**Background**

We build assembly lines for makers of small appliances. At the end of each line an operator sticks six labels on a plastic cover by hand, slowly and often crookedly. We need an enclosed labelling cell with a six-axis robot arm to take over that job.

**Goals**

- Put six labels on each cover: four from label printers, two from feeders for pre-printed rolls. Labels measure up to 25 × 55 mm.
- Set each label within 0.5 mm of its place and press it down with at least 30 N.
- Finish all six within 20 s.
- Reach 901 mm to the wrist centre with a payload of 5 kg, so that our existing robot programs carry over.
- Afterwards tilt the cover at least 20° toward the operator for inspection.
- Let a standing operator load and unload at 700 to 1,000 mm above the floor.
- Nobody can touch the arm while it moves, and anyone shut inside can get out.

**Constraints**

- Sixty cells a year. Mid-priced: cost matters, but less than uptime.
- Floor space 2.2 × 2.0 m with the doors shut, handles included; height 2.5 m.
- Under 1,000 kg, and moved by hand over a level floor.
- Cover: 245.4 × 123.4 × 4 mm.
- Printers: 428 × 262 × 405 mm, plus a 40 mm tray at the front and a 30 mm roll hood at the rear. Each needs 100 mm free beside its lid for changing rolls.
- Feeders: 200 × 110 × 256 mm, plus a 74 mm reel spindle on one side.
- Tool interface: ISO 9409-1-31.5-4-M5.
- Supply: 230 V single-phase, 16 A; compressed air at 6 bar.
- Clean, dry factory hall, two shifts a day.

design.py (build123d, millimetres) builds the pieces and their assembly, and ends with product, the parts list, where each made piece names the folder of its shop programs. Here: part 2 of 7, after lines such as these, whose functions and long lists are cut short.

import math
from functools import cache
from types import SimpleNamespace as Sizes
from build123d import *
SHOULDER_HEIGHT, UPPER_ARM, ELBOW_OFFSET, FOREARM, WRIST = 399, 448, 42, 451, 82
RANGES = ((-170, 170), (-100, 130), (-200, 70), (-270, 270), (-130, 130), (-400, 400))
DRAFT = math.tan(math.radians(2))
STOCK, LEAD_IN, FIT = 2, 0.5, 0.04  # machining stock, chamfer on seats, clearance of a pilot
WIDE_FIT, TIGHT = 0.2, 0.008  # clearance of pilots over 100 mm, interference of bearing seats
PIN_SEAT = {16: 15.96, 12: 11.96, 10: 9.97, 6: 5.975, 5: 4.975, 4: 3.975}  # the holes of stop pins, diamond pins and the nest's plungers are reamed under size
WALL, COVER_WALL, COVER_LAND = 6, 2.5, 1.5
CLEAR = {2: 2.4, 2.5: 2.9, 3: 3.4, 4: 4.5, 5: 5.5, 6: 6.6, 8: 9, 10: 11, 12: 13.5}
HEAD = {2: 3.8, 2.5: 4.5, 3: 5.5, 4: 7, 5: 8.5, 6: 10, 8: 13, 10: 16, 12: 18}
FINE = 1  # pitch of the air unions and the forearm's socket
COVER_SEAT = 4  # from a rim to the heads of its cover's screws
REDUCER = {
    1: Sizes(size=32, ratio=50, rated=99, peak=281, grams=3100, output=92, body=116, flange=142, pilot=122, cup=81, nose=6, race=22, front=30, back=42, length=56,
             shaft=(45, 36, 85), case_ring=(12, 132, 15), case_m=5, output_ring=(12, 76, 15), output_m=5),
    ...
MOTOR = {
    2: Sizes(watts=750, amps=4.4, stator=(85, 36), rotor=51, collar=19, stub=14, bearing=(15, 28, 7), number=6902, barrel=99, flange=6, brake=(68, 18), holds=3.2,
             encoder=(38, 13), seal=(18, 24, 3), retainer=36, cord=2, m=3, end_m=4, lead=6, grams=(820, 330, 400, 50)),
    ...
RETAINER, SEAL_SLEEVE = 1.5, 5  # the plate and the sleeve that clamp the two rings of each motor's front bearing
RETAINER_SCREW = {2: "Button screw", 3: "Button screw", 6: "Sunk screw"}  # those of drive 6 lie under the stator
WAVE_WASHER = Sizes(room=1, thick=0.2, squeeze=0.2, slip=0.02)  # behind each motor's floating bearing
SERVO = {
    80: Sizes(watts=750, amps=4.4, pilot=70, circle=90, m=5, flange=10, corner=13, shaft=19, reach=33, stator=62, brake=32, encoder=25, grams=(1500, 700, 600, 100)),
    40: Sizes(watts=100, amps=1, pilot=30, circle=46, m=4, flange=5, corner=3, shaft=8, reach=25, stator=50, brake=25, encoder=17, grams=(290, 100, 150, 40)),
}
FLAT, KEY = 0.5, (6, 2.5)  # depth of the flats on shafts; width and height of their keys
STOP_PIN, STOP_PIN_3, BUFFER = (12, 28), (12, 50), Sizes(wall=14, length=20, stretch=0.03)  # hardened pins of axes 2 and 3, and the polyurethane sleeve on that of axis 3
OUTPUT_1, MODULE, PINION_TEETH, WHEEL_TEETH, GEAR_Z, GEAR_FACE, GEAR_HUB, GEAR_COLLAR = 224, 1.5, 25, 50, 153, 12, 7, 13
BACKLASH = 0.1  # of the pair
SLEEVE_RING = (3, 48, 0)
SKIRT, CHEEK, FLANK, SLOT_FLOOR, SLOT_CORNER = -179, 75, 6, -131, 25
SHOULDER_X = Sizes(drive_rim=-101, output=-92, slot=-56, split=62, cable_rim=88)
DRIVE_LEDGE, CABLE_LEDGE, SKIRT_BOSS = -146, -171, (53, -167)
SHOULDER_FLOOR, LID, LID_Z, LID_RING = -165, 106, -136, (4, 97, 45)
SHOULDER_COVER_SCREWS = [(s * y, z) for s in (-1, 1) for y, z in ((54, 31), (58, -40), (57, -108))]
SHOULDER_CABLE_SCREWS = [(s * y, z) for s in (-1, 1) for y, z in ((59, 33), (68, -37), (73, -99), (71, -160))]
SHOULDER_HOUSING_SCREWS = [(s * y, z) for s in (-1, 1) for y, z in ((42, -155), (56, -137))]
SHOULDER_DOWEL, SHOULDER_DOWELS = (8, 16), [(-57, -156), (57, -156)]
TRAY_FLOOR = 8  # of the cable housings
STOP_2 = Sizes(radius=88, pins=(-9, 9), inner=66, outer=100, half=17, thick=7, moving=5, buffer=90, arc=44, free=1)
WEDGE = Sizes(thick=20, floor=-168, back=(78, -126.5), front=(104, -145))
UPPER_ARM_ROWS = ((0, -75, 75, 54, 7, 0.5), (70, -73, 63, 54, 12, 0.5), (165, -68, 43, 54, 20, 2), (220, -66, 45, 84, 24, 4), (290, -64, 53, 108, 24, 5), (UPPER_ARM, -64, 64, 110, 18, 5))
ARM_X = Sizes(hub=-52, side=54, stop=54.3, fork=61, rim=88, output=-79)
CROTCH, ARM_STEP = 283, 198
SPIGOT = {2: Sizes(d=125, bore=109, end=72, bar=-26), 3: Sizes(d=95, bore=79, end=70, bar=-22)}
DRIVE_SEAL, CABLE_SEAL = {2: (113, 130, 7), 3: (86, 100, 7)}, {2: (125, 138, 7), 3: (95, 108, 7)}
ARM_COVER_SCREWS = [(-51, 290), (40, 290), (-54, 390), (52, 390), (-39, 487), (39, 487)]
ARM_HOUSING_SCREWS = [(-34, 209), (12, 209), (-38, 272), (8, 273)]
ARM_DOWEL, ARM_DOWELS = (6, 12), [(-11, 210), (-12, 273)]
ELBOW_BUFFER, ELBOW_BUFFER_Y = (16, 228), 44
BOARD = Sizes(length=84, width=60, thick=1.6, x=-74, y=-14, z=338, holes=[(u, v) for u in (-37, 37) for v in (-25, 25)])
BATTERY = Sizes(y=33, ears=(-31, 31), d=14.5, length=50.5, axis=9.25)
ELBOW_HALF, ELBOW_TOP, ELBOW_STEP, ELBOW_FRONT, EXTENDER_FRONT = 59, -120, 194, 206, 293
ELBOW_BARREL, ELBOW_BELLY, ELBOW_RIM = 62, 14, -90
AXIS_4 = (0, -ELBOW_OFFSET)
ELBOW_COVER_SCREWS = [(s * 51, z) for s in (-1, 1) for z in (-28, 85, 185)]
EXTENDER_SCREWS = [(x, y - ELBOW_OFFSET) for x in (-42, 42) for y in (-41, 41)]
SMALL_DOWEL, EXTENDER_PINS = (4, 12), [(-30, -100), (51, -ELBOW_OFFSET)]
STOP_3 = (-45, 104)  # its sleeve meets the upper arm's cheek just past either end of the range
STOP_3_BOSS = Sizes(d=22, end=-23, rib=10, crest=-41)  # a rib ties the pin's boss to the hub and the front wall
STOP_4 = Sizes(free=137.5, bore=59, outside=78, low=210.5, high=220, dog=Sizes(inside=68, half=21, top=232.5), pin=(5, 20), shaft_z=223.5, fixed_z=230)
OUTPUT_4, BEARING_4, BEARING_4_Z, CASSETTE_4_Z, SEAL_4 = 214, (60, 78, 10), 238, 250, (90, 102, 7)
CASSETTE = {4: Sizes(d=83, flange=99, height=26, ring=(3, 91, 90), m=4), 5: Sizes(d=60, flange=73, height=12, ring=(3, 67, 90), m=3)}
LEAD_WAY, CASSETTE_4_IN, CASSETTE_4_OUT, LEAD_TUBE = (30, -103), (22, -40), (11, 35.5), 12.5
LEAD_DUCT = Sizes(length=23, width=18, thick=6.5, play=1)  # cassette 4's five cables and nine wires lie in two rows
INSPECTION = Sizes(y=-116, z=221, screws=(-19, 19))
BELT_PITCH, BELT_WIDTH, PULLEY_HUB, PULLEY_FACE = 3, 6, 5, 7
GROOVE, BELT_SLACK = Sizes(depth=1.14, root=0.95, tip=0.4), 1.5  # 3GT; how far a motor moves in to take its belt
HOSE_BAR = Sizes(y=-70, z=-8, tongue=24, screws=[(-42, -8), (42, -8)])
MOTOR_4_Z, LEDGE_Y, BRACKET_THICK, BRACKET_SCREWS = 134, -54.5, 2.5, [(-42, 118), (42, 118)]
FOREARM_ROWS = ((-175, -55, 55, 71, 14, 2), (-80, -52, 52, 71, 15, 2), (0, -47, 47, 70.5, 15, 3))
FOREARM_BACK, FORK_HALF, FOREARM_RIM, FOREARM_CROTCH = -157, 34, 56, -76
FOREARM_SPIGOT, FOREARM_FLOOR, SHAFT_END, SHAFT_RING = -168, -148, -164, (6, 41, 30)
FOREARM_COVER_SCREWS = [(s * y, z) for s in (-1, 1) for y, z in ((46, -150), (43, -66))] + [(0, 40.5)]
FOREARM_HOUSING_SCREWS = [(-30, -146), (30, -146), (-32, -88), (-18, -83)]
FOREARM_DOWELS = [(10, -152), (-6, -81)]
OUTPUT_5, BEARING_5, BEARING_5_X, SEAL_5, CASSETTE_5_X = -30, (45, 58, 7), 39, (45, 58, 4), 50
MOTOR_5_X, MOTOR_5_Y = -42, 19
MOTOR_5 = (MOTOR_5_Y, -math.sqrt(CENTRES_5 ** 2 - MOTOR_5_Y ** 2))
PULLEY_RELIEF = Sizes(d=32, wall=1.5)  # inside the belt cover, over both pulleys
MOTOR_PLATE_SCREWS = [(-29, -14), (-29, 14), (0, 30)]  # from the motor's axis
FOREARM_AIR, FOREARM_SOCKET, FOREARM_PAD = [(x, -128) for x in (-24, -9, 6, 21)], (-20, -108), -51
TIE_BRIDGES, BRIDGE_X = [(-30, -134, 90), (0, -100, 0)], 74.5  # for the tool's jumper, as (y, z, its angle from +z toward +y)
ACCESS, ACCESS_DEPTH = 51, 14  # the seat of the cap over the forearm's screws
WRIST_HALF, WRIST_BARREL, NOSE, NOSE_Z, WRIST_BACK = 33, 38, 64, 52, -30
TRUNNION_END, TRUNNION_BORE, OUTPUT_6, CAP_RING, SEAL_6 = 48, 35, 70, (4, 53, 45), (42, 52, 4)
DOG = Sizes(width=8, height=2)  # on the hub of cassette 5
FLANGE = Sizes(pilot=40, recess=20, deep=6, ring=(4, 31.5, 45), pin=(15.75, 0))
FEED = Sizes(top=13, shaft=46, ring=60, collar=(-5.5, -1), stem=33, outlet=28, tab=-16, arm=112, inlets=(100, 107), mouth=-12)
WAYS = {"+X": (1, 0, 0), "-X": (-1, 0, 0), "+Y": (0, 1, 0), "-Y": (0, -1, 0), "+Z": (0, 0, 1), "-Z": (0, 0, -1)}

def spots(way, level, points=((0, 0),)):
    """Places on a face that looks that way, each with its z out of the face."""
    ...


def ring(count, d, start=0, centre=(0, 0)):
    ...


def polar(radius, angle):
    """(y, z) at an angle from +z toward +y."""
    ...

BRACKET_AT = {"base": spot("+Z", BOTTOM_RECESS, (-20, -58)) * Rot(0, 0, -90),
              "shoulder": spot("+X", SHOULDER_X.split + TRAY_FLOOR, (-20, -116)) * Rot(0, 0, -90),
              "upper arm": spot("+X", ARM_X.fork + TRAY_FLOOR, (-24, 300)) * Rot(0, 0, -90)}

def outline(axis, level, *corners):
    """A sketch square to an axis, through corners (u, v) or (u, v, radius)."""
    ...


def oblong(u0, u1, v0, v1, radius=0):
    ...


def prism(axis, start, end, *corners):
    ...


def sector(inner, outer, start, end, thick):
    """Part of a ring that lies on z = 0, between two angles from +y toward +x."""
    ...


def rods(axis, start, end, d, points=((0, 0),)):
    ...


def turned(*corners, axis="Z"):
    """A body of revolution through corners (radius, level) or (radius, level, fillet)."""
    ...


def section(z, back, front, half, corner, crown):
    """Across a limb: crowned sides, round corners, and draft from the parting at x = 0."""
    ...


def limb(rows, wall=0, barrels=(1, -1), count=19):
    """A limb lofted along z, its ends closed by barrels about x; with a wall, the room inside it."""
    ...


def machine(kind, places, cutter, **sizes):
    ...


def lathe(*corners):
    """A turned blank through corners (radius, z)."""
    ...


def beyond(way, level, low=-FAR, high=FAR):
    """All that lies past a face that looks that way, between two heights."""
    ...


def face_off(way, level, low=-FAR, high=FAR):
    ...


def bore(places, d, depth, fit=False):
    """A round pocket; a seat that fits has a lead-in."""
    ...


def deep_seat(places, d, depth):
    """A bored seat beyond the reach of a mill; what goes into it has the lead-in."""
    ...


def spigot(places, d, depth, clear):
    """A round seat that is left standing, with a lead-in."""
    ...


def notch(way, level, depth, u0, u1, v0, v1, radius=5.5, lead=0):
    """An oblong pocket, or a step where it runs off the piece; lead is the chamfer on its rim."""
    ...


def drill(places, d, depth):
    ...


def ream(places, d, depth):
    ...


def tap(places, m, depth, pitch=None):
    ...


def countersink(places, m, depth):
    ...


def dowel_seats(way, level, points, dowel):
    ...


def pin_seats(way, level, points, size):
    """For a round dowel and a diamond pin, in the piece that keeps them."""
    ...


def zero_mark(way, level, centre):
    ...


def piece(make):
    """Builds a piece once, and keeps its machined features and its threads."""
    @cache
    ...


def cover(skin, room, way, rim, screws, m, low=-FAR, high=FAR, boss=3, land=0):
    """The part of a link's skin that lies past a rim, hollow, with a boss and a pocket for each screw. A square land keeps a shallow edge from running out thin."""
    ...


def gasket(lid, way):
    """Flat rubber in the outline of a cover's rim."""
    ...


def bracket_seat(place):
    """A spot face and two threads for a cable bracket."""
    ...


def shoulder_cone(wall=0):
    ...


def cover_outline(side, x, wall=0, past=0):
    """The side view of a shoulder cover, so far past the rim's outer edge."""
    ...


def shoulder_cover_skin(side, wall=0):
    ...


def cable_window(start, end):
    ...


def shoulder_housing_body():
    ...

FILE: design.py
@cache
def shoulder_housing_room():
    back, floor = SHOULDER_X.split - STOCK, SHOULDER_X.split + TRAY_FLOOR + STOCK
    with BuildPart() as room:
        extrude(cover_outline(1, floor, WALL - 1), 40, dir=(1, 0, 0))
        add(shoulder_cone(WALL + 1), mode=Mode.INTERSECT)
        add(prism("X", floor, 100, *oblong(-140, 140, SHOULDER_FLOOR, 100)), mode=Mode.INTERSECT)
        add(rods("X", 50, 110, 11, SHOULDER_CABLE_SCREWS) + rods("X", 50, SHOULDER_X.split + STOP_PIN[1] - STOP_2.thick, 22, fixed_stops()), mode=Mode.SUBTRACT)
        add([cable_window(back, floor + 1), *rods("X", back, floor + 1, SPIGOT[2].d - 2)])
    return room.part


FIXED_STOP = RANGES[1][0] - STOP_2.free + STOP_2.moving - 2 * STOP_2.half - STOP_2.arc


def moving_stops():
    return [polar(STOP_2.radius, STOP_2.moving + angle) for angle in STOP_2.pins]


def fixed_stops():
    return [polar(STOP_2.radius, FIXED_STOP + angle) for angle in STOP_2.pins]


@piece
def make_stop_block():
    """Pressed onto two pins, in the gap between the upper arm and the shoulder's cable housing."""
    s = STOP_2
    with BuildPart() as block:
        add(sector(s.inner, s.outer, -s.half, s.half, s.thick))
        ream(spots("+Z", s.thick, [polar(s.radius, angle) for angle in s.pins]), PIN_SEAT[STOP_PIN[0]], s.thick + 1)
    return block.part


@piece
def make_block_buffer():
    """Polyurethane, 95 Shore A, bonded to the fixed block; the arm's side and the housing keep it from buckling."""
    s = STOP_2
    with BuildPart() as buffer:
        add(sector(s.inner, s.buffer, s.half, s.half + s.arc, s.thick))
    return buffer.part


@piece
def make_wedge_buffer():
    """Polyurethane, 95 Shore A."""
    w = WEDGE
    with BuildPart() as buffer:
        add(prism("X", 0, w.thick, (w.back[0], w.floor), (w.front[0], w.floor), w.front, w.back))
    return buffer.part


@piece
def make_shoulder_housing():
    x = SHOULDER_X
    with BuildPart() as housing:
        add(shoulder_housing_body())
        add(shoulder_housing_room(), mode=Mode.SUBTRACT)
        face_off("-X", x.split)
        bore(spots("-X", x.split), CABLE_SEAL[2][1], CABLE_SEAL[2][2], fit=True)
        bore(spots("-X", x.split + 7), SPIGOT[2].d + 3, 10)
        drill(spots("-X", x.split, SHOULDER_HOUSING_SCREWS), CLEAR[5], TRAY_FLOOR + 2)
        ream(spots("-X", x.split, fixed_stops()), PIN_SEAT[STOP_PIN[0]], STOP_PIN[1] - STOP_2.thick + 1)
        ream(spots("-X", x.split, SHOULDER_DOWELS), SHOULDER_DOWEL[0], TRAY_FLOOR + 3)
        face_off("+X", x.cable_rim)
        tap(spots("+X", x.cable_rim, SHOULDER_CABLE_SCREWS), 4, 10)
        bore(spots("+X", x.split + TRAY_FLOOR + 2, SHOULDER_HOUSING_SCREWS), 11, 2)
        bracket_seat(BRACKET_AT["shoulder"])
    return housing.part


def shoulder_cover(way, rim, screws, ledge):
    """Its screws lie in scallops, which are open toward the flanks."""
    side = sum(WAYS[way])
    with BuildPart() as lid:
        add(cover(shoulder_cover_skin(side), shoulder_cover_skin(side, COVER_WALL), way, rim, screws, 4, low=ledge + 1, boss=6.5, land=COVER_LAND))
        add([prism("X", rim + side * COVER_SEAT, rim + side * 60, *oblong(y - math.copysign(4.5, y), 2 * y, z - 4.5, z + 4.5, 4.4)) for y, z in screws], mode=Mode.SUBTRACT)
    return lid.part


@piece
def make_shoulder_drive_cover():
    return shoulder_cover("-X", SHOULDER_X.drive_rim, SHOULDER_COVER_SCREWS, DRIVE_LEDGE)


@piece
def make_shoulder_cable_cover():
    return shoulder_cover("+X", SHOULDER_X.cable_rim, SHOULDER_CABLE_SCREWS, CABLE_LEDGE)


# ---------------------------------------------------------------- upper arm
def elbow_gap(wall=0, stock=0):
    """The room in the upper arm's fork, open toward the cable side."""
    return prism("X", stock - wall - ARM_X.fork, 150, (-90, CROTCH - wall), (15 - wall / 3, CROTCH - wall, 20), (90, CROTCH - 62 - wall), (90, 600), (-90, 600))


def arm_window(start, end):
    return prism("X", start, end, *oblong(-34, 12, 222, 264, 10))


def board_posts():
    return [(BOARD.y + v, BOARD.z + u) for u, v in BOARD.holes], [(BATTERY.y, BOARD.z + u) for u in BATTERY.ears]


def drive_seat(n):
    """From a drive unit's output face to the face that it is bolted to."""
    return REDUCER[n].length + MOTOR[n].flange


@cache
def upper_arm_body():
    with BuildPart() as body:
        add(limb(UPPER_ARM_ROWS))
        add([elbow_gap(), beyond("-X", -ARM_X.rim - STOCK), beyond("+X", ARM_X.fork + STOCK, ARM_STEP)], mode=Mode.SUBTRACT)
        add(turned((0, 40), (SPIGOT[2].d / 2 + 3, 40), (SPIGOT[2].d / 2 + 1.8, SPIGOT[2].end + STOCK), (0, SPIGOT[2].end + STOCK), axis="X"))
        add([Pos(ARM_X.side, *p) * turned((0, -2), (11, -2), (10, STOCK + 0.5), (0, STOCK + 0.5), axis="X") for p in moving_stops()])
    return body.part


@cache
def upper_arm_room():
    seat = SHOULDER_X.output + drive_seat(2)
    with BuildPart() as room:
        add(limb(UPPER_ARM_ROWS, WALL + 1))
        add([elbow_gap(TRAY_FLOOR), beyond("+X", ARM_X.fork - 15, ARM_STEP - WALL)], mode=Mode.SUBTRACT)
        add(rods("X", -80, seat + 20, 2 * CHEEK + 2) + rods("X", -130, 0, 124, [(0, UPPER_ARM)]), mode=Mode.SUBTRACT)
        add(rods("X", -130, -ARM_X.fork, 14, ARM_COVER_SCREWS[:4]), mode=Mode.SUBTRACT)
        add(rods("X", BOARD.x - 1, -ARM_X.fork, 7, sum(board_posts(), [])), mode=Mode.SUBTRACT)
        add(rods("X", 26, 60, 22, moving_stops()), mode=Mode.SUBTRACT)
        add(turned((0, -70), (67, -70), (67, seat - STOCK, 3), (48.5, seat - STOCK), (48.5, 20), (SPIGOT[2].bore / 2, 20), (SPIGOT[2].bore / 2, 85), (0, 85), axis="X"))
        add(arm_window(30, 75))
        add(Pos(0, 0, UPPER_ARM) * turned((0, ARM_X.output + 4.5), (42.5, ARM_X.output + 4.5, 3), (42.5, -50), (0, -50), axis="X"))
    return room.part


def bar_screws(n):
    """The tie bar lies across the end of a hub's spigot."""
    s = SPIGOT[n]
    half = round(math.sqrt(((s.d + s.bore) / 4) ** 2 - s.bar ** 2))
    return [(-half, s.bar), (half, s.bar)]


def machine_hub(n, face, output, side):
    """The seat of a drive unit on one side of a hub, and the spigot for the seal on the other."""
    r, s, seat = REDUCER[n], SPIGOT[n], output + drive_seat(n)
    bore(spots("-X", face), r.flange + WIDE_FIT / 2, seat - face, fit=True)
    bore(spots("-X", seat), MOTOR[n].barrel + 2, 21)
    tap(spots("-X", seat, ring(*r.case_ring)), r.case_m, 2 * r.case_m + 2)
    face_off("+X", s.end)
    spigot(spots("+X", s.end), s.d, s.end - side - 1, s.d + 16)
    tap(spots("+X", s.end, bar_screws(n)), 3, 8)


@piece
def make_upper_arm():
    x, r3, elbow = ARM_X, REDUCER[3], [(0, UPPER_ARM)]
    with BuildPart() as arm:
        add(upper_arm_body())
        add(upper_arm_room(), mode=Mode.SUBTRACT)
        face_off("-X", -x.rim)
        tap(spots("-X", -x.rim, ARM_COVER_SCREWS), 4, 10)
        drill(spots("-X", -x.rim, ring(*r3.output_ring, elbow[0])), CLEAR[r3.output_m], 15)
        bore(spots("-X", BOARD.x - 2, sum(board_posts(), [])), 9, 2)
        tap(spots("-X", BOARD.x, sum(board_posts(), [])), 3, 8)
        bore(spots("-X", x.hub - 4), 2 * CHEEK, 4)
        zero_mark("-X", -x.side, (0, CHEEK + 5))
        machine_hub(2, x.hub, SHOULDER_X.output, x.side)
        face_off("+X", x.fork, ARM_STEP)
        tap(spots("+X", x.fork, ARM_HOUSING_SCREWS), 5, 10)
        pin_seats("+X", x.fork, ARM_DOWELS, ARM_DOWEL)
        bore(spots("+X", x.stop + STOCK + 1, moving_stops()), 24, STOCK + 1)
        ream(spots("+X", x.stop, moving_stops()), PIN_SEAT[STOP_PIN[0]], STOP_PIN[1] - STOP_2.thick)
        bore(spots("+X", -x.fork, elbow), DRIVE_SEAL[3][1], DRIVE_SEAL[3][2], fit=True)
        bore(spots("+X", -x.fork - 7, elbow), r3.body + 3, -x.fork - 7 - x.output - 2.5)
        bore(spots("+X", x.output + 2.5, elbow), r3.output, 2.5, fit=True)
        bore(spots("+Y", ELBOW_BUFFER_Y + 5, [ELBOW_BUFFER]), 34, 5)
        tap(spots("+Y", ELBOW_BUFFER_Y, [ELBOW_BUFFER]), 5, 8)
        zero_mark("+Y", 62, (-x.fork - 5, UPPER_ARM))
    return arm.part


@cache
def arm_housing_body():
    return limb(UPPER_ARM_ROWS) & prism("X", ARM_X.fork - STOCK, ARM_X.rim + STOCK, *oblong(-90, 90, ARM_STEP + 1, 600))


@cache
def arm_housing_room():
    back, floor = ARM_X.fork - STOCK, ARM_X.fork + TRAY_FLOOR + STOCK
    with BuildPart() as room:
        add(limb(UPPER_ARM_ROWS, WALL + 1))
        add(prism("X", floor, ARM_X.rim - 3, *oblong(-90, 90, 220, 600)), mode=Mode.INTERSECT)
        extrude(room.faces().filter_by(GeomType.PLANE).sort_by(Axis.X)[-1], 10)
        add(rods("X", 50, 110, 11, ARM_COVER_SCREWS), mode=Mode.SUBTRACT)
        add([arm_window(back, floor + 1), *rods("X", back, floor + 1, SPIGOT[3].d - 2, [(0, UPPER_ARM)])])
    return room.part


@piece
def make_arm_housing():
    x, elbow = ARM_X, [(0, UPPER_ARM)]
    with BuildPart() as housing:
        add(arm_housing_body())
        add(arm_housing_room(), mode=Mode.SUBTRACT)
        face_off("-X", x.fork)
        bore(spots("-X", x.fork, elbow), CABLE_SEAL[3][1], CABLE_SEAL[3][2], fit=True)
        bore(spots("-X", x.fork + 7, elbow), SPIGOT[3].d + 3, 3)
        drill(spots("-X", x.fork, ARM_HOUSING_SCREWS), CLEAR[5], TRAY_FLOOR + 2)
        dowel_seats("-X", x.fork, ARM_DOWELS, ARM_DOWEL)
        face_off("+X", x.rim)
        tap(spots("+X", x.rim, ARM_COVER_SCREWS), 4, 10)
        bore(spots("+X", x.rim, ARM_HOUSING_SCREWS), 10, x.rim - x.fork - TRAY_FLOOR)
        bracket_seat(BRACKET_AT["upper arm"])
    return housing.part


@piece
def make_arm_cover(way):
    """The pockets of the two screws at the elbow are open toward its edge."""
    side = sum(WAYS[way])
    with BuildPart() as lid:
        add(cover(limb(UPPER_ARM_ROWS), limb(UPPER_ARM_ROWS, COVER_WALL), way, side * ARM_X.rim, ARM_COVER_SCREWS, 4, land=COVER_LAND))
        with BuildSketch(Plane.YZ.offset(side * (ARM_X.rim + COVER_SEAT))):
            for y, z in ARM_COVER_SCREWS[4:]:
                SlotCenterPoint((2 * y, 2 * z - UPPER_ARM), (y, z), HEAD[4] + 1.5)
        extrude(amount=side * 30, mode=Mode.SUBTRACT)
    return lid.part


# ---------------------------------------------------------------- elbow housing and extender
@cache
def elbow_skin(wall=0):
    half, barrel = ELBOW_HALF - wall, ELBOW_BARREL

    def side_view(x):
        k = wall + abs(x) * DRAFT
        return outline("X", x, (ELBOW_BELLY - k, 240), (ELBOW_TOP + k, 240), (ELBOW_TOP + k, 14, 160 - k), (-102 + k, k - barrel, 52 - k),
                       (barrel - k, k - barrel, barrel - k), (barrel - k, 20 - k / 4, barrel - k), (ELBOW_BELLY - k, 112 - k / 4, 160 + k))

    with BuildPart() as skin:
        loft([side_view(x) for x in (-half, 0, half)], ruled=True)
        fillet([e for e in skin.edges() if abs(e.center().X) > half - 0.1 and e.center().Z < 239], 16 - wall)
    return skin.part


@cache
def elbow_body():
    with BuildPart() as body:
        add(elbow_skin())
        add([beyond("+Z", ELBOW_FRONT + STOCK), beyond("-Y", ELBOW_RIM - STOCK, high=ELBOW_STEP)], mode=Mode.SUBTRACT)
        add(turned((0, -ELBOW_HALF - STOCK), (58, -ELBOW_HALF - STOCK), (59, -35), (0, -35), axis="X"))
        add(turned((0, 45), (SPIGOT[3].d / 2 + 3, 45), (SPIGOT[3].d / 2 + 2, SPIGOT[3].end + STOCK), (0, SPIGOT[3].end + STOCK), axis="X"))
    return body.part


@cache
def elbow_room():
    seat, r4, boss = ARM_X.output + drive_seat(3), REDUCER[4], STOP_3_BOSS
    with BuildPart() as room:
        add(elbow_skin(WALL))
        add([beyond("+Z", OUTPUT_4 - r4.length), *rods("X", -80, seat + 18, 2 * ELBOW_BARREL - 4)], mode=Mode.SUBTRACT)
        add(rods("Y", -130, ELBOW_RIM + 16, 13, ELBOW_COVER_SCREWS), mode=Mode.SUBTRACT)
        add(rods("X", -70, boss.end, boss.d, [STOP_3]), mode=Mode.SUBTRACT)
        flank = (-ELBOW_HALF, boss.rib, 0), (WALL - ELBOW_HALF, boss.rib, 0), (WALL - ELBOW_HALF, boss.rib / 2, 3), (boss.crest, boss.rib / 2, 2)
        add(Pos(0, STOP_3[0]) * prism("Z", 0, ELBOW_FRONT, *flank, *[(x, -y, r) for x, y, r in flank[::-1]]), mode=Mode.SUBTRACT)
        for y, screws in ((LEDGE_Y, BRACKET_SCREWS), (HOSE_BAR.y, HOSE_BAR.screws)):
            add([prism("Y", y - STOCK, y + 15, *oblong(x + s * 20 - 27, x + s * 20 + 27, z - 7, z + 7, 6)) for s, (x, z) in zip((-1, 1), screws)], mode=Mode.SUBTRACT)
        add(turned((0, -75), (51.5, -75), (51.5, seat - STOCK, 3), (36, seat - STOCK), (36, 20), (SPIGOT[3].bore / 2, 20), (SPIGOT[3].bore / 2, 85), (0, 85), axis="X"))
        add(Pos(*AXIS_4) * turned((0, 160), (31.5, 160), (31.5, 186), (43.5, 186, 3), (43.5, 220), (0, 220)))
    return room.part


@piece
def make_elbow_housing():
    r4 = REDUCER[4]
    seat = OUTPUT_4 - r4.back
    with BuildPart() as housing:
        add(elbow_body())
        add(elbow_room(), mode=Mode.SUBTRACT)
        face_off("-X", -ELBOW_HALF - 0.5)
        machine_hub(3, -ELBOW_HALF - 0.5, ARM_X.output, ELBOW_HALF)
        bore(spots("-X", -ELBOW_HALF - 0.5, [STOP_3]), 17, 1)
        ream(spots("-X", 0.5 - ELBOW_HALF, [STOP_3]), PIN_SEAT[STOP_PIN_3[0]], STOP_PIN_3[1] - BUFFER.length - ARM_X.fork + ELBOW_HALF - 0.5)
        zero_mark("-X", -ELBOW_HALF, (0, 69))
        face_off("+Z", ELBOW_FRONT)
        bore(spots("+Z", ELBOW_FRONT, [AXIS_4]), r4.flange + 1, ELBOW_FRONT - seat)
        bore(spots("+Z", seat, [AXIS_4]), r4.pilot, 13, fit=True)
        tap(spots("+Z", seat, ring(*r4.case_ring, AXIS_4)), r4.case_m, 14)
        tap(spots("+Z", ELBOW_FRONT, EXTENDER_SCREWS), 5, 12)
        pin_seats("+Z", ELBOW_FRONT, EXTENDER_PINS, SMALL_DOWEL)
        bore(spots("+Z", ELBOW_FRONT, [LEAD_WAY]), 14, 13)
        face_off("-Y", ELBOW_RIM, high=ELBOW_STEP)
        tap(spots("-Y", ELBOW_RIM, ELBOW_COVER_SCREWS), 4, 10)
        bore(spots("-Y", LEDGE_Y - 2, BRACKET_SCREWS), 21, 2)
        tap(spots("-Y", LEDGE_Y, BRACKET_SCREWS), 4, 9)
        bore(spots("-Y", HOSE_BAR.y - 2, HOSE_BAR.screws), 18, 2)
        tap(spots("-Y", HOSE_BAR.y, HOSE_BAR.screws), 4, 9)
    return housing.part


@cache
def elbow_shell():
    return cover(elbow_skin(), elbow_skin(COVER_WALL), "-Y", ELBOW_RIM, ELBOW_COVER_SCREWS, 4, high=ELBOW_STEP - 1)


@piece
def make_elbow_cover():
    x, y = LEAD_WAY
    with BuildPart() as lid:
        add(elbow_shell())
        add(prism("Z", ELBOW_STEP - 5, ELBOW_STEP, *oblong(x - 8, x + 8, y - 8, ELBOW_RIM + 10, 7)), mode=Mode.SUBTRACT)  # way for the cassette's leads
    return lid.part


@cache
def extender_body():
    rows = ((ELBOW_FRONT - STOCK, ELBOW_TOP, 16, ELBOW_HALF), (234, ELBOW_TOP + 1, 16, ELBOW_HALF), (EXTENDER_FRONT + STOCK, -2 * ELBOW_OFFSET - ELBOW_BELLY, 18, ELBOW_HALF - 1))
    return Solid.make_loft([section(z, top, ELBOW_BELLY, half, corner, 0.2) for z, top, corner, half in rows], ruled=True)


LEAD_DUCT_AT = Pos(*CASSETTE_4_IN) * Rot(0, 0, math.degrees(math.atan2(*CASSETTE_4_IN[::-1])))


@cache
def extender_room():
    with BuildPart() as room:
        add(Pos(*AXIS_4) * turned((0, 195), (46, 195), (46, 234, 4), (35, 234), (35, CASSETTE_4_Z + STOCK), (48, CASSETTE_4_Z + STOCK), (48, 305), (0, 305)))
        add(prism("Z", 195, 233, *oblong(-14, 36, -111, -60, 6)))
        add(Pos(*AXIS_4) * LEAD_DUCT_AT * prism("Z", 226, CASSETTE_4_Z + 4, *centred(LEAD_DUCT.thick + 2 * LEAD_DUCT.play, LEAD_DUCT.width + 2 * LEAD_DUCT.play, 4)))
        add(prism("Z", STOP_4.fixed_z - 7, 236, *oblong(-24, 24, STOP_4.outside / 2 + 2.5 - ELBOW_OFFSET, ELBOW_BELLY)), mode=Mode.SUBTRACT)
    return room.part


@piece
def make_extender():
    with BuildPart() as extender:
        add(extender_body())
        add(extender_room(), mode=Mode.SUBTRACT)
        face_off("-Z", ELBOW_FRONT)
        dowel_seats("-Z", ELBOW_FRONT, EXTENDER_PINS, SMALL_DOWEL)
        bore(spots("-Z", BEARING_4_Z - 4, [AXIS_4]), BEARING_4[1] + WAVE_WASHER.slip, CASSETTE_4_Z - BEARING_4_Z + 7, fit=True)  # the bearing floats in it; the reducer locates the shaft
        drill(spots("-Z", ELBOW_FRONT, EXTENDER_SCREWS), CLEAR[5], 52)
        face_off("+Z", EXTENDER_FRONT)
        bore(spots("+Z", EXTENDER_FRONT, [AXIS_4]), SEAL_4[1], SEAL_4[2] + 1, fit=True)
        bore(spots("+Z", EXTENDER_FRONT - 8, [AXIS_4]), CASSETTE[4].flange + 1, EXTENDER_FRONT - 8 - CASSETTE_4_Z)
        bore(spots("+Z", EXTENDER_FRONT, EXTENDER_SCREWS), 10, EXTENDER_FRONT - ELBOW_FRONT - 50)
        tap(spots("+Z", CASSETTE_4_Z, ring(*CASSETTE[4].ring, AXIS_4)), 4, 9)
        notch("-Y", ELBOW_TOP - 1, INSPECTION.y - ELBOW_TOP + 1, -30, 30, INSPECTION.z - 12, INSPECTION.z + 12)
        bore(spots("-Y", INSPECTION.y, [(0, INSPECTION.z)]), 16, 6)
        tap(spots("-Y", INSPECTION.y, [(x, INSPECTION.z) for x in INSPECTION.screws]), 3, 7)
        zero_mark("-Y", -100.6, (0, EXTENDER_FRONT - 4))
        ream(spots("+Y", ELBOW_BELLY, [(0, STOP_4.fixed_z)]), PIN_SEAT[STOP_4.pin[0]], 16)
    return extender.part


@piece
def make_stop_ring():
    """It rides on the drive shaft, whose pin takes its dog along until that meets the extender's pin."""
    s, dog = STOP_4, STOP_4.dog
    inner, outer = s.bore / 2 + 0.05, s.outside / 2
    with BuildPart() as stop:
        lathe((inner + LEAD_IN, s.low), (outer - LEAD_IN, s.low), (outer, s.low + LEAD_IN), (outer, dog.top), (dog.inside / 2, dog.top), (dog.inside / 2, s.high),
              (inner + LEAD_IN, s.high), (inner, s.high - LEAD_IN), (inner, s.low + LEAD_IN))
        for corners in ((-45, -dog.half, -45, 45), (dog.half, 45, -45, 45), (-30, 30, 20, 45)):
            notch("+Z", dog.top, dog.top - s.high, *corners)
    return stop.part


@piece
def make_inspection_cap():
    with BuildPart() as cap:
        add(prism("Z", 0, 3, *oblong(-29, 29, -11, 11, 6)))
        extrude(outline("Z", 3, *oblong(-14, 14, -10, 10, 5)), 5, dir=(0, 0, 1), taper=25)
        drill(spots("+Z", 3, [(x, 0) for x in INSPECTION.screws]), CLEAR[3], 4)
    return cap.part


# ---------------------------------------------------------------- forearm and wrist
def forearm_skin(wall=0):
    return limb(FOREARM_ROWS, wall, (1,), 7)


def wrist_gap(wall=0, side=-FORK_HALF):
    """The room in the forearm's fork; the crotch is bevelled for the wrist's nose."""
    z = FOREARM_CROTCH - wall
    return prism("X", side, 100, (-70, z - 28), (wall / 3 - 31, z, 8), (31 - wall / 3, z, 8), (70, z - 28), (70, 70), (-70, 70))


def motor_5_way(start, end):
    y, z = MOTOR_5
    return prism("X", start, end, *oblong(y - 22, y + 22, z - 23, z + 22, 6))


def motor_plate_screws():
    return [(MOTOR_5[0] + y, MOTOR_5[1] + z) for y, z in MOTOR_PLATE_SCREWS]


SEAT_5 = OUTPUT_5 - REDUCER[5].front


@cache
def forearm_body():
    with BuildPart() as body:
        add(forearm_skin())
        add(prism("X", -FOREARM_RIM - STOCK, FORK_HALF + STOCK, *oblong(-80, 80, FOREARM_BACK - STOCK, 80)), mode=Mode.INTERSECT)
        add(wrist_gap(), mode=Mode.SUBTRACT)
        add(rods("Z", FOREARM_SPIGOT - STOCK, FOREARM_BACK - 1, SEAL_4[0] + 2 * STOCK))
    return body.part

@cache
def forearm_room():
    with BuildPart() as room:
        add(forearm_skin(WALL - 1))
        add([beyond("-Z", FOREARM_FLOOR + 1), wrist_gap(5), prism("X", SEAT_5 - STOCK, -FORK_HALF, *oblong(-80, 80, -200, 80))], mode=Mode.SUBTRACT)
        add(rods("X", -80, -40, 10, FOREARM_COVER_SCREWS) + rods("X", 18.5, 80, 11, FOREARM_HOUSING_SCREWS) + rods("X", 18.5, 80, 9.5, FOREARM_DOWELS[1:]), mode=Mode.SUBTRACT)
        add([beyond("+X", FORK_HALF + 10), prism("Y", -60, FOREARM_PAD + 7, *oblong(-32, 29, -136, -120, 6)), *rods("Y", -60, FOREARM_PAD + 7, 22, [FOREARM_SOCKET])], mode=Mode.SUBTRACT)
        add([motor_5_way(-52, -30), *rods("Z", FOREARM_CROTCH - ACCESS_DEPTH, -65, ACCESS - 2 * STOCK)])
    return room.part


@piece
def make_forearm():
    r5, (y, z) = REDUCER[5], MOTOR_5
    with BuildPart() as forearm:
        add(forearm_body())
        add(forearm_room(), mode=Mode.SUBTRACT)
        face_off("-X", -FOREARM_RIM)
        tap(spots("-X", -FOREARM_RIM, FOREARM_COVER_SCREWS), 3, 8)
        bore(spots("-X", -FOREARM_RIM), r5.flange + 1, FOREARM_RIM + SEAT_5)
        bore(spots("-X", SEAT_5), r5.body, 14, fit=True)
        tap(spots("-X", SEAT_5, ring(*r5.case_ring)), r5.case_m, 8)
        notch("-X", SEAT_5 - STOCK, MOTOR_5_X - SEAT_5 + STOCK, y - 37, y + 24, z - 25, z + 39)
        tap(spots("-X", MOTOR_5_X, motor_plate_screws()), 4, 9.5)
        face_off("+X", FORK_HALF, FOREARM_BACK - 1)
        tap(spots("+X", FORK_HALF, FOREARM_HOUSING_SCREWS), 4, 10)
        pin_seats("+X", FORK_HALF, FOREARM_DOWELS, SMALL_DOWEL)
        face_off("-Z", FOREARM_SPIGOT)
        spigot(spots("-Z", FOREARM_SPIGOT), SEAL_4[0], FOREARM_BACK - FOREARM_SPIGOT, 170)
        bore(spots("-Z", FOREARM_SPIGOT), BEARING_4[0] - 1, SHAFT_END - FOREARM_SPIGOT, fit=True)
        bore(spots("-Z", SHAFT_END), 28, 18)
        drill(spots("-Z", SHAFT_END, ring(*SHAFT_RING)), CLEAR[5], 18)
        drill(spots("-Z", FOREARM_SPIGOT, [CASSETTE_4_OUT]), LEAD_TUBE, 22)
        deep_seat(spots("+Z", FOREARM_CROTCH), ACCESS, ACCESS_DEPTH)
        bore(spots("+Z", FOREARM_FLOOR + 2, ring(*SHAFT_RING)), 9, 2)
        zero_mark("+Z", 46, (-FORK_HALF - 4, 0))
        bore(spots("-Y", FOREARM_PAD - 5, FOREARM_AIR), 14, 5)
        tap(spots("-Y", FOREARM_PAD, FOREARM_AIR), 8, 10, FINE)
        bore(spots("-Y", FOREARM_PAD - 5, [FOREARM_SOCKET]), 20, 5)
        tap(spots("-Y", FOREARM_PAD, [FOREARM_SOCKET]), 12, 11, FINE)
        zero_mark("-Y", FOREARM_ROWS[0][1], (0, FOREARM_BACK + 4))
    return forearm.part


@cache
def forearm_housing_body():
    return forearm_skin() & prism("X", FORK_HALF - STOCK, FOREARM_RIM + STOCK, *oblong(-80, 80, FOREARM_BACK, 80))


@cache
def forearm_housing_room():
    back, floor = FORK_HALF - STOCK, FORK_HALF + TRAY_FLOOR + STOCK
    with BuildPart() as room:
        add(forearm_skin(WALL - 1))
        add(prism("X", floor, FOREARM_RIM - 2, *oblong(-80, 80, FOREARM_BACK + 5, 80)), mode=Mode.INTERSECT)
        extrude(room.faces().filter_by(GeomType.PLANE).sort_by(Axis.X)[-1], 8)
        add(rods("X", 30, 70, 10, FOREARM_COVER_SCREWS) + rods("X", 30, CASSETTE_5_X + STOCK, 86), mode=Mode.SUBTRACT)
        add([prism("X", back, floor + 1, *oblong(-24, 41, -138, -89, 8)), *rods("X", back, 55, BEARING_5[1] - 8)])
    return room.part


@piece
def make_forearm_housing():
    with BuildPart() as housing:
        add(forearm_housing_body())
        add(forearm_housing_room(), mode=Mode.SUBTRACT)
        face_off("-X", FORK_HALF)
        bore(spots("-X", FORK_HALF), BEARING_5[1], BEARING_5_X + BEARING_5[2] - FORK_HALF, fit=True)
        bore(spots("-X", BEARING_5_X + BEARING_5[2]), BEARING_5[1] - 4, 6)
        drill(spots("-X", FORK_HALF, FOREARM_HOUSING_SCREWS), CLEAR[4], TRAY_FLOOR + 2)
        dowel_seats("-X", FORK_HALF, FOREARM_DOWELS, SMALL_DOWEL)
        face_off("+X", FOREARM_RIM)
        tap(spots("+X", FOREARM_RIM, FOREARM_COVER_SCREWS), 3, 8)
        bore(spots("+X", FOREARM_RIM), CASSETTE[5].flange + 1, FOREARM_RIM - CASSETTE_5_X)
        tap(spots("+X", CASSETTE_5_X, ring(*CASSETTE[5].ring)), 3, 8)
        bore(spots("+X", FORK_HALF + TRAY_FLOOR + 2, FOREARM_HOUSING_SCREWS), 9, 2)
    return housing.part


@piece
def make_forearm_cover(way):
    rim = FOREARM_RIM if way == "+X" else -FOREARM_RIM
    with BuildPart() as lid:
        add(cover(forearm_skin(), forearm_skin(COVER_WALL), way, rim, FOREARM_COVER_SCREWS, 3, low=FOREARM_BACK))
        if way == "-X":
            add([forearm_skin(PULLEY_RELIEF.wall) & rod for rod in rods("X", rim - 30, rim, PULLEY_RELIEF.d, [(0, 0), MOTOR_5])], mode=Mode.SUBTRACT)
        for y, z, angle in TIE_BRIDGES * (way == "+X"):
            foot, under = BRIDGE_X - 5.8, BRIDGE_X - 1.5
            add(Pos(0, y, z) * Rot(-angle, 0, 0) * (prism("Z", -5, 5, *oblong(foot, BRIDGE_X, -3, 3)) - prism("Z", -2.5, 2.5, *oblong(foot, under, -3, 3))))
    return lid.part


@cache
def wrist_body():
    side = WRIST_HALF + 1.5
    with BuildPart() as body:
        add(rods("Z", WRIST_BACK - STOCK, NOSE_Z + STOCK, NOSE))
        add(turned((0, -side - 2), (WRIST_BARREL, -side - 2, 7), (WRIST_BARREL, side + 2, 7), (0, side + 2), axis="X"))
        add(prism("Z", -60, 60, (side, -40), (side + 40 * DRAFT, 0), (side, 40), (-side, 40), (-side - 40 * DRAFT, 0), (-side, -40)), mode=Mode.INTERSECT)
        add(rods("X", 0, TRUNNION_END + STOCK, BEARING_5[0] + 2 * STOCK))
        add(beyond("-Z", WRIST_BACK - STOCK), mode=Mode.SUBTRACT)
    return body.part


@cache
def wrist_room():
    with BuildPart() as room:
        add(turned((0, -40), (21.5, -40), (21.5, -19), (23.5, -17), (23.5, 2), (19.5, 8), (19.5, 62), (0, 62)))
        add(rods("X", 0, 60, TRUNNION_BORE - 2 * STOCK))
    return room.part


@piece
def make_wrist():
    r5, r6 = REDUCER[5], REDUCER[6]
    seat = OUTPUT_6 - drive_seat(6)
    with BuildPart() as wrist:
        add(wrist_body())
        add(wrist_room(), mode=Mode.SUBTRACT)
        face_off("-X", -WRIST_HALF)
        bore(spots("-X", -WRIST_HALF), r5.output, WRIST_HALF + OUTPUT_5, fit=True)
        drill(spots("-X", OUTPUT_5, ring(*r5.output_ring)), CLEAR[r5.output_m], 6)
        zero_mark("-X", -NOSE / 2, (0, NOSE_Z - 3))
        face_off("+X", TRUNNION_END)
        spigot(spots("+X", TRUNNION_END), BEARING_5[0], TRUNNION_END - WRIST_HALF, 84)
        bore(spots("+X", TRUNNION_END), TRUNNION_BORE, TRUNNION_END - OUTPUT_5 - 5, fit=True)
        notch("+X", TRUNNION_END, DOG.height, -DOG.width / 2 - 0.05, DOG.width / 2 + 0.05, 10, 30, 3.5)
        face_off("+Z", NOSE_Z)
        bore(spots("+Z", NOSE_Z), r6.flange, NOSE_Z - seat, fit=True)
        bore(spots("+Z", seat), MOTOR[6].barrel + 1, seat - 2)
        tap(spots("+Z", seat, ring(*r6.case_ring)), r6.case_m, 12)
        face_off("-Z", WRIST_BACK)
        tap(spots("-Z", WRIST_BACK, ring(*CAP_RING)), 3, 8)
    return wrist.part


@piece
def make_wrist_cap():
    with BuildPart() as cap:
        add(turned((NOSE / 2 - 0.5, 0), (NOSE / 2 - 2, 15, 11), (0, 15), (0, 12.5), (21.5, 12.5, 6), (21.5, 0)))
        with BuildSketch(Plane.XY.offset(COVER_SEAT)):  # the screws' pockets are open outward
            with PolarLocations(CAP_RING[1] / 2 + 5, CAP_RING[0], CAP_RING[2]):
                SlotCenterToCenter(10, HEAD[3] + 1)
        extrude(amount=15, mode=Mode.SUBTRACT)
        drill(spots("+Z", COVER_SEAT, ring(*CAP_RING)), CLEAR[3], 5)
    return cap.part


@piece
def make_nose_ring():
    """Pressed onto the case of reducer 6; it carries the flange's seal."""
    grip, seat = REDUCER[6].flange / 2 - 0.035, SEAL_6[1] / 2
    with BuildPart() as nose:
        lathe((grip + LEAD_IN, 0), (NOSE / 2, 0), (NOSE / 2, 21), (NOSE / 2 - 3, 24), (seat + LEAD_IN, 24), (seat, 23.5), (seat, 19.5), (seat - 2, 19.5),
              (seat - 2, 18), (grip, 18), (grip, LEAD_IN))
        zero_mark("+X", NOSE / 2, (0, 18.5))  # its mate is the flange's pin
        for way in ("+Y", "-Y"):
            tap(spots(way, sum(WAYS[way]) * NOSE / 2, [(0, WRIST + FEED.tab - NOSE_Z)]), 3, 6)
    return nose.part


def flange_screws():
    """Those holes of reducer 6 that lie clear of the flange's threads and its pin hole."""
    return [p for k, p in enumerate(ring(*REDUCER[6].output_ring)) if k in (2, 3, 5, 6, 8, 9)]


@piece
def make_tool_flange():
    """ISO 9409-1-31.5-4-M5."""
    back, pilot, track = OUTPUT_6 - WRIST, (FLANGE.pilot - 0.02) / 2, SEAL_6[0] / 2
    with BuildPart() as flange:
        lathe((0, back - 2), (track - 0.3, back - 2), (track, back - 1.7), (track, -6.3), (track - 0.3, -6), (pilot, -6),
              (pilot, -LEAD_IN), (pilot - LEAD_IN, 0), (0, 0))
        bore(spots("-Z", back - 2), REDUCER[6].output, 2, fit=True)
        bore(spots("+Z", 0), FLANGE.recess, FLANGE.deep, fit=True)
        tap(spots("+Z", 0, ring(*FLANGE.ring)), 5, 8)
        ream(spots("+Z", 0, [FLANGE.pin]), 5, 7)
        bore(spots("+Z", 0, flange_screws()), 6, 6)
        drill(spots("+Z", -6, flange_screws()), CLEAR[3], 7)
    return flange.part


# ---------------------------------------------------------------- gaskets
@piece
def make_shoulder_drive_gasket():
    return gasket(make_shoulder_drive_cover(), "-X")


@piece
def make_shoulder_cable_gasket():
    return gasket(make_shoulder_cable_cover(), "+X")


@piece
def make_arm_gasket():
    return gasket(make_arm_cover("+X"), "+X")


@piece
def make_elbow_gasket():
    return gasket(elbow_shell(), "-Y")


@piece
def make_forearm_gasket():
    return gasket(make_forearm_cover("+X"), "+X")


# ---------------------------------------------------------------- strain-wave reducers
def roller_track(n):
    """Radius, level and half the diagonal of a reducer's crossed rollers."""
    r = REDUCER[n]
    return r.output / 2, (r.nose + r.race) / 2, min((r.race - r.nose) / 3, r.output / 18)


@piece
def make_reducer_case(n):
    """Circular spline and outer race."""
    r, (track, level, half) = REDUCER[n], roller_track(n)
    cup, teeth = r.cup / 2, r.length - r.cup / 6 - (3 if r.shaft else 0)
    inside = [(cup + 0.05, teeth), (cup + 1.5, teeth), (cup + 1.5, r.race), (track + 0.05, r.race), (track + 0.05, level + half), (track + half + 0.05, level), (track + 0.05, level - half)]
    if r.shaft:
        gland = r.shaft[0] / 2 + 0.03
        rear = [(r.pilot / 2, r.back), (r.pilot / 2, r.length), (gland, r.length), (gland, r.length - 3), (cup + 0.05, r.length - 3)]
    else:
        groove, cord = o_ring_size(n)
        rear = [(groove / 2 + 1.3 * cord, r.back), (groove / 2 + 1.3 * cord, r.back - 0.8 * cord), (groove / 2, r.back - 0.8 * cord), (groove / 2, r.back),
                (r.pilot / 2, r.back), (r.pilot / 2, r.back - 2), (cup + 0.05, r.back - 2)]
    with BuildPart() as case:
        add(turned((track + 0.05, r.nose), (r.body / 2, r.nose), (r.body / 2, r.front), (r.flange / 2, r.front), (r.flange / 2, r.back), *rear, *inside))
        add(rods("Z", r.front, r.back, CLEAR[r.case_m], ring(*r.case_ring)), mode=Mode.SUBTRACT)
    return case.part


@piece
def make_crossed_rollers(n):
    track, level, half = roller_track(n)
    with BuildPart() as rollers:
        add(turned((track - half + 0.05, level), (track + 0.05, level - half), (track + half + 0.05, level), (track + 0.05, level + half)))
    return rollers.part


@piece
def make_flexspline(n):
    """Output flange, inner race and the flexible cup."""
    r, (track, level, half) = REDUCER[n], roller_track(n)
    hole, cup, rim = r.shaft[1] / 2 if r.shaft else 0, r.cup / 2, r.length - 3.1
    with BuildPart() as output:
        add(turned((hole, 0), (track - 0.3, 0), (track, 0.3), (track, level - half), (track - half, level), (track, level + half), (track, r.race - 0.1), (0.6 * cup + hole / 3, r.race - 0.1),
                   (0.6 * cup + hole / 3, r.race + 0.7), (cup, r.race + 0.7), (cup, rim), (cup - 0.8, rim), (cup - 0.8, r.race + 1.5), (hole, r.race + 1.5)))
        tap(spots("-Z", 0, ring(*r.output_ring)), r.output_m, 1.5 * r.output_m + 3)
        if n == 1:
            tap(spots("-Z", 0, ring(*SLEEVE_RING)), 3, 7)
    return output.part


def flat(d, start, end):
    """What a flat takes off a shaft, on the side of +x."""
    return prism("Z", start, end, *oblong(d / 2 - FLAT, d / 2 + 2, -d / 2, d / 2))


def d_bore(d, start, end):
    return rods("Z", start, end, d)[0] - flat(d, start, end)


def key(d, start, end):
    return prism("Z", start, end, *oblong(d / 2 - 2, d / 2 + KEY[1], -KEY[0] / 2, KEY[0] / 2))


@piece
def make_wave_generator(n):
    r = REDUCER[n]
    cam, front, back = r.cup / 2 - 0.85, r.length - 2 - r.cup / 6, r.length - 3.1
    with BuildPart() as generator:
        if r.shaft:
            d, hole, end = r.shaft
            add(turned((hole / 2, front), (cam, front), (cam, back), (d / 2, back), (d / 2, end - 0.5), (d / 2 - 0.5, end), (hole / 2, end)))
            if n == 1:
                add(key(d, r.length + 4, r.length + 20))
            else:
                add(flat(d, end - 11.5, end), mode=Mode.SUBTRACT)
        else:
            m, tip, hub = MOTOR[n], stack(n).tip, stack(n).front_bearing - SEAL_SLEEVE
            add(turned((CLEAR[m.end_m] / 2, tip - 2), (m.stub, tip - 2), (m.stub, front), (cam, front), (cam, back), (m.stub, back), (m.stub, hub), (CLEAR[m.end_m] / 2, hub)))
            add(d_bore(m.stub, tip - 0.2, hub), mode=Mode.SUBTRACT)  # its hub seats on the sleeve, and its floor stays off the shaft's end
    return generator.part


# ---------------------------------------------------------------- combined drive units of axes 2, 3 and 6
@cache
def stack(n):
    """The levels along a drive unit, from its output face, and its small rings of screws."""
    r, m = REDUCER[n], MOTOR[n]
    width = m.bearing[2]
    stator = r.length + width + 4
    end = stator + m.stator[1] + 4
    brake = end + width - 1
    encoder = brake + m.brake[1]
    return Sizes(tip=math.ceil(r.length - 2 - r.cup / 6), front_bearing=r.length + 2, stator=stator, rear_bearing=end - 3, end=end, brake=brake, encoder=encoder, tail=encoder + 1,
                 brake_pilot=round((m.bearing[0] + 2 * m.bearing[1]) / 3), encoder_pilot=1.5 * m.stub + 0.6,
                 shield_ring=ring(4, (m.barrel + m.stator[0]) / 2, 45), brake_ring=ring(3, m.brake[0] - 2 * m.m - 0.5, 30),
                 retainer_ring=ring(3, m.retainer, 90), encoder_ring=ring(2, m.encoder[0] - 2 * m.m - 1), lead=(0, m.stator[0] / 2 - m.lead / 2 - 1.2))


def o_ring_size(n):
    return REDUCER[n].pilot + 2 * MOTOR[n].cord - 0.5, MOTOR[n].cord


@piece
def make_motor_housing(n):
    r, m, s = REDUCER[n], MOTOR[n], stack(n)
    _, outer, width = m.bearing
    pilot, lip, seat, room, wall = (r.pilot - FIT) / 2, m.seal[1] / 2, (outer - TIGHT) / 2, m.stator[0] / 2 + 0.02, s.front_bearing + width
    with BuildPart() as housing:
        lathe((lip + 0.3, r.length - 1.8), (pilot - 0.3, r.length - 1.8), (pilot, r.length - 1.5), (pilot, r.length), (r.flange / 2 - 0.1, r.length), (r.flange / 2 - 0.1, drive_seat(n) - LEAD_IN),
              (r.flange / 2 - 0.1 - LEAD_IN, drive_seat(n)), (m.barrel / 2, drive_seat(n)), (m.barrel / 2, s.end), (room + 0.3, s.end), (room, s.end - 0.3), (room, s.stator),
              (room - 2, s.stator), (room - 2, wall), (seat + 0.3, wall), (seat, wall - 0.3), (seat, s.front_bearing), (lip, s.front_bearing), (lip, r.length - 1.5))
        drill(spots("-Z", r.length, ring(*r.case_ring)), CLEAR[r.case_m], m.flange + 0.5)
        tap(spots("+Z", s.end, s.shield_ring), m.m, 3 * m.m)
        tap(spots("+Z", wall, s.retainer_ring), m.m, m.m + 2.5)
    return housing.part


@piece
def make_retainer(n):
    """It holds the front bearing's outer ring on its shoulder, so that this bearing takes the wave generator's thrust both ways: 289, 165 and 42 N at the peaks of drives 2, 3 and 6."""
    m = MOTOR[n]
    with BuildPart() as plate:
        with BuildSketch():
            Circle(m.retainer / 2 + 2 * m.m)
            Circle(m.seal[1] / 2, mode=Mode.SUBTRACT)
        extrude(amount=RETAINER)
        holes = spots("+Z", RETAINER, stack(n).retainer_ring)
        if RETAINER_SCREW[n] == "Sunk screw":
            countersink(holes, m.m, RETAINER + 1)
        else:
            drill(holes, CLEAR[m.m], RETAINER + 1)
    return plate.part


@piece
def make_ring(inner, outer, width):
    """A plain washer or sleeve."""
    with BuildPart() as sleeve:
        add(turned(*oblong(inner / 2, outer / 2, 0, width)))
    return sleeve.part


def make_seal_sleeve(n):
    """The seal's track. The wave generator's screw clamps it and the front bearing's inner ring against the shaft's collar."""
    return make_ring(MOTOR[n].bearing[0] + WAVE_WASHER.slip, MOTOR[n].seal[0], SEAL_SLEEVE)


@piece
def make_end_shield(n):
    """The rear bearing floats in it, preloaded by a wave washer; its bore centres the brake."""
    m, s = MOTOR[n], stack(n)
    _, outer, width = m.bearing
    pilot, lip, seat, floor = m.stator[0] / 2, s.brake_pilot / 2, (outer + WAVE_WASHER.slip) / 2, s.rear_bearing + width + WAVE_WASHER.room
    with BuildPart() as shield:
        lathe((seat + 0.3, s.rear_bearing), (pilot - 0.3, s.rear_bearing), (pilot, s.rear_bearing + 0.3), (pilot, s.end), (m.barrel / 2, s.end), (m.barrel / 2, s.brake),
              (lip, s.brake), (lip, floor), (seat, floor), (seat, s.rear_bearing + 0.3))
        drill(spots("+Z", s.brake, s.shield_ring), CLEAR[m.m], width)
        drill(spots("+Z", s.brake, [s.lead]), m.lead + 0.3, width + 3)
        tap(spots("+Z", s.brake, s.brake_ring), m.m, width + 3.5)
    return shield.part


@piece
def make_rotor_shaft(n):
    m, s = MOTOR[n], stack(n)
    inner, _, width = m.bearing
    stub, journal, collar, rear = (m.stub - 0.03) / 2, (inner + TIGHT) / 2, m.collar / 2 - 0.02, s.rear_bearing + width
    with BuildPart() as shaft:
        lathe((0, s.tip), (stub - 0.3, s.tip), (stub, s.tip + 0.3), (stub, s.front_bearing - 4.7), (journal, s.front_bearing - 4), (journal, s.front_bearing + width),
              (collar, s.front_bearing + width), (collar, s.rear_bearing), (journal, s.rear_bearing), (journal, rear + 0.5), (stub, rear + 1), (stub, s.tail - 0.3),
              (stub - 0.3, s.tail), (0, s.tail))
        tap(spots("-Z", s.tip), m.end_m, 2 * m.end_m + 1)
        for z0, z1 in ((s.tip - 8, s.front_bearing - 4.8), (s.brake + 1, s.tail + 8)):
            notch("+X", m.stub / 2, FLAT + 0.015, -16, 16, z0, z1, 3.5)
    return shaft.part


@piece
def make_stator(n):
    m, s = MOTOR[n], stack(n)
    (d, length), gap = m.stator, m.rotor / 2 + 0.5
    with BuildPart() as stator:
        add(turned((gap + 1, s.stator), (d / 2, s.stator), (d / 2, s.stator + length), (gap + 1, s.stator + length), (gap, s.stator + length - 4), (gap, s.stator + 4)))
        add(rods("Z", s.stator + length, s.brake + 1, m.lead, [s.lead]))
    return stator.part


@piece
def make_rotor(n):
    m, s = MOTOR[n], stack(n)
    with BuildPart() as rotor:
        add(turned(*oblong(m.collar / 2, m.rotor / 2, s.stator + 4, s.stator + m.stator[1] - 4)))
    return rotor.part


@piece
def make_brake(n):
    m, s = MOTOR[n], stack(n)
    d, length = m.brake
    with BuildPart() as brake:
        add([turned(*oblong(s.encoder_pilot / 2, d / 2, s.brake, s.encoder)), turned(*oblong(s.encoder_pilot / 2, (s.brake_pilot - FIT) / 2, s.brake - 0.9, s.brake))])
        add(rods("Z", s.brake + 2.4, s.brake + 5.1, d - 4 * m.m - 3), mode=Mode.SUBTRACT)
        bore(spots("+Z", s.encoder, s.brake_ring), HEAD[m.m] + 0.3, m.m + 1)
        drill(spots("+Z", s.encoder, s.brake_ring), CLEAR[m.m], length)
        tap(spots("+Z", s.encoder, s.encoder_ring), m.m, 2 * m.m + 1)
    return brake.part


@piece
def make_brake_disc(n):
    m, s = MOTOR[n], stack(n)
    with BuildPart() as disc:
        add(rods("Z", s.brake + 2.5, s.brake + 5, m.brake[0] - 4 * m.m - 4) + rods("Z", s.brake + 2.5, s.brake + 10, 1.5 * m.stub))
        add(d_bore(m.stub, s.brake, s.encoder), mode=Mode.SUBTRACT)
    return disc.part


@piece
def make_encoder(n):
    m, s = MOTOR[n], stack(n)
    d, length = m.encoder
    with BuildPart() as encoder:
        add(turned((m.stub / 2 + 1, s.encoder), (d / 2, s.encoder), (d / 2, s.encoder + length, 1), (0, s.encoder + length), (0, s.tail + 3.5), (m.stub / 2 + 1, s.tail + 3.5)))
        add(turned(*oblong(m.stub / 2 + 1, (s.encoder_pilot - FIT) / 2, s.encoder - 1.5, s.encoder)))
        bore(spots("+Z", s.encoder + length, s.encoder_ring), HEAD[m.m] + 0.3, length - 5)
        drill(spots("+Z", s.encoder + 5, s.encoder_ring), CLEAR[m.m], 5)
    return encoder.part


@piece
def make_encoder_rotor(n):
    """A brass cup that is centred on the shaft's end, with the encoder's diametric magnet in its floor."""
    m, s = MOTOR[n], stack(n)
    with BuildPart() as rotor:
        add(turned((0, s.tail), (m.stub / 2, s.tail), (m.stub / 2, s.tail - 3), (m.stub / 2 + 0.7, s.tail - 3), (m.stub / 2 + 0.7, s.tail + 3), (0, s.tail + 3)))
    return rotor.part


@piece
def make_wave_washer(n):
    w, outer = WAVE_WASHER, MOTOR[n].bearing[1] / 2 - 0.2
    low, high = -w.squeeze / 2, w.room + w.squeeze / 2 - w.thick
    wave = [(k * outer, z) for k, z in ((-1.1, low), (-0.8, low), (-0.2, high), (0.2, high), (0.8, low), (1.1, low))]
    with BuildPart() as washer:
        add(prism("Y", -outer - 1, outer + 1, *wave, *((x, z + w.thick) for x, z in wave[::-1])))
        add(turned(*oblong(stack(n).brake_pilot / 2 - 0.5, outer, -1, 2)), mode=Mode.INTERSECT)
    return washer.part


@piece
def make_magnet(d, height):
    with BuildPart() as magnet:
        add(rods("Z", 0, height, d))
    return magnet.part


# ---------------------------------------------------------------- servo motors of axes 1, 4 and 5, the shaft along +z
def servo_case(frame, start, end):
    s = SERVO[frame]
    case = prism("Z", start, end, *oblong(-frame / 2, frame / 2, -frame / 2, frame / 2, 0.36 * frame))
    return case.cut(*rods("Z", start, end, HEAD[s.m] + 4, ring(4, s.circle, 45)))


@piece
def make_servo_stator(frame):
    s = SERVO[frame]
    with BuildPart() as stator:
        add([prism("Z", -s.flange, 0, *oblong(-frame / 2, frame / 2, -frame / 2, frame / 2, s.corner)), servo_case(frame, -s.stator, -s.flange), *rods("Z", 0, 2.5, s.pilot)])
        add(rods("Z", -s.stator, 3, s.shaft + 0.06) + rods("Z", 8 - s.stator, -s.flange, frame / 2 + 1), mode=Mode.SUBTRACT)
        drill(spots("+Z", 0, ring(4, s.circle, 45)), CLEAR[s.m], s.flange)
    return stator.part


@piece
def make_servo_rotor(frame):
    s = SERVO[frame]
    with BuildPart() as rotor:
        add(rods("Z", -s.stator - s.brake - 5, s.reach, s.shaft) + rods("Z", 8.1 - s.stator, -s.flange - 0.1, frame / 2) + rods("Z", -s.stator - 8, -s.stator - 5, 0.65 * frame))
        if frame == 80:
            add(key(s.shaft, s.reach - 18, s.reach - 2))
        else:
            add(flat(s.shaft, 7, s.reach), mode=Mode.SUBTRACT)
    return rotor.part


@piece
def make_servo_brake(frame):
    s = SERVO[frame]
    with BuildPart() as brake:
        add(servo_case(frame, -s.stator - s.brake, -s.stator))
        add(rods("Z", -s.stator - s.brake, -s.stator, s.shaft + 2) + rods("Z", -s.stator - 8.3, -s.stator - 4.7, 0.7 * frame), mode=Mode.SUBTRACT)
    return brake.part


@piece
def make_servo_encoder(frame):
    s = SERVO[frame]
    front = -s.stator - s.brake
    with BuildPart() as encoder:
        add(turned((0, front - s.encoder), (frame / 4 + 9, front - s.encoder, 2), (frame / 4 + 9, front), (s.shaft / 2 + 2, front), (s.shaft / 2 + 2, front - 6), (0, front - 6)))
    return encoder.part


# ---------------------------------------------------------------- gears, pulleys, belts and brackets
def involute_teeth(teeth, level):
    """A spur gear's outline, 20 degrees, with half of the pair's backlash; a tooth points along +x."""
    pitch, pressure = MODULE * teeth / 2, math.radians(20)
    base, root, tip = pitch * math.cos(pressure), pitch - 1.25 * MODULE, pitch + MODULE

    def on_flank(k, side, radius):
        roll = math.acos(min(base / radius, 1))
        angle = 2 * math.pi * k / teeth + side * ((math.pi * MODULE - BACKLASH) / (4 * pitch) + math.tan(pressure) - pressure - math.tan(roll) + roll)
        return Vector(radius * math.cos(angle), radius * math.sin(angle), level)

    edges, start = [], max(base, root)
    for k in range(teeth):
        for side in (-1, 1):
            edges.append(Edge.make_three_point_arc(*(on_flank(k, side, radius) for radius in (start, pitch, tip))))
            if start > root:
                edges.append(Edge.make_line(on_flank(k, side, root), on_flank(k, side, start)))
        edges += [Edge.make_line(on_flank(k, -1, tip), on_flank(k, 1, tip)), Edge.make_line(on_flank(k, 1, root), on_flank(k + 1, -1, root))]
    return Face(Wire(edges))


@piece
def make_gear(teeth, shaft):
    hub, top = shaft + GEAR_COLLAR, GEAR_HUB + GEAR_FACE
    with BuildPart() as gear:
        extrude(involute_teeth(teeth, GEAR_HUB), GEAR_FACE, dir=(0, 0, 1))
        add(rods("Z", 0, GEAR_HUB, hub))
        add(turned((0, 0), (shaft / 2 + LEAD_IN, 0), (shaft / 2, LEAD_IN), (shaft / 2, top - LEAD_IN), (shaft / 2 + LEAD_IN, top), (0, top)), mode=Mode.SUBTRACT)
        add(Pos(0.3, 0, 0) * key(shaft, 0, top), mode=Mode.SUBTRACT)
        tap(spots("-X", -hub / 2, [(0, GEAR_HUB / 2)]), 4, 9)
    return gear.part


def pulley_radius(teeth):
    """3GT: the pitch line lies 0.38 outside the teeth."""
    return round(BELT_PITCH * teeth / (2 * math.pi) - 0.38, 2)


def groove_arcs(teeth, offset=0):
    """Round a pulley, anticlockwise and so far off its teeth: (centre, radius, end, way) of each tip, root, tip and land."""
    g, radius, arcs = GROOVE, pulley_radius(teeth), []
    to_root, to_tip = radius - g.depth + g.root, radius - g.tip
    half = math.degrees(math.acos((to_root ** 2 + to_tip ** 2 - (g.root + g.tip) ** 2) / (2 * to_root * to_tip)))
    for k in range(teeth):
        first, middle, last, following = (Vector(1, 0).rotate(Axis.Z, 360 * k / teeth + angle) for angle in (-half, 0, half, 360 / teeth - half))
        root = middle * to_root
        flanks = [root + (side * to_tip - root).normalized() * (g.root - offset) for side in (first, last)]
        arcs += [(first * to_tip, g.tip + offset, flanks[0], 1), (root, g.root - offset, flanks[1], -1),
                 (last * to_tip, g.tip + offset, last * (radius + offset), 1), (Vector(), radius + offset, following * (radius + offset), 1)]
    return arcs


def grooves(place, teeth):
    arcs = groove_arcs(teeth)
    edges = [Edge.make_three_point_arc(start, centre + (start + end - centre * 2).normalized() * radius, end) for (*_, start, _), (centre, radius, end, _) in zip(arcs[-1:] + arcs, arcs)]
    waste = Face(Wire.make_circle(pulley_radius(teeth) + 1), [Wire(edges)])
    machine("grooves", [place], Solid.extrude(waste, (0, 0, -PULLEY_FACE)), teeth=teeth, depth=PULLEY_FACE)
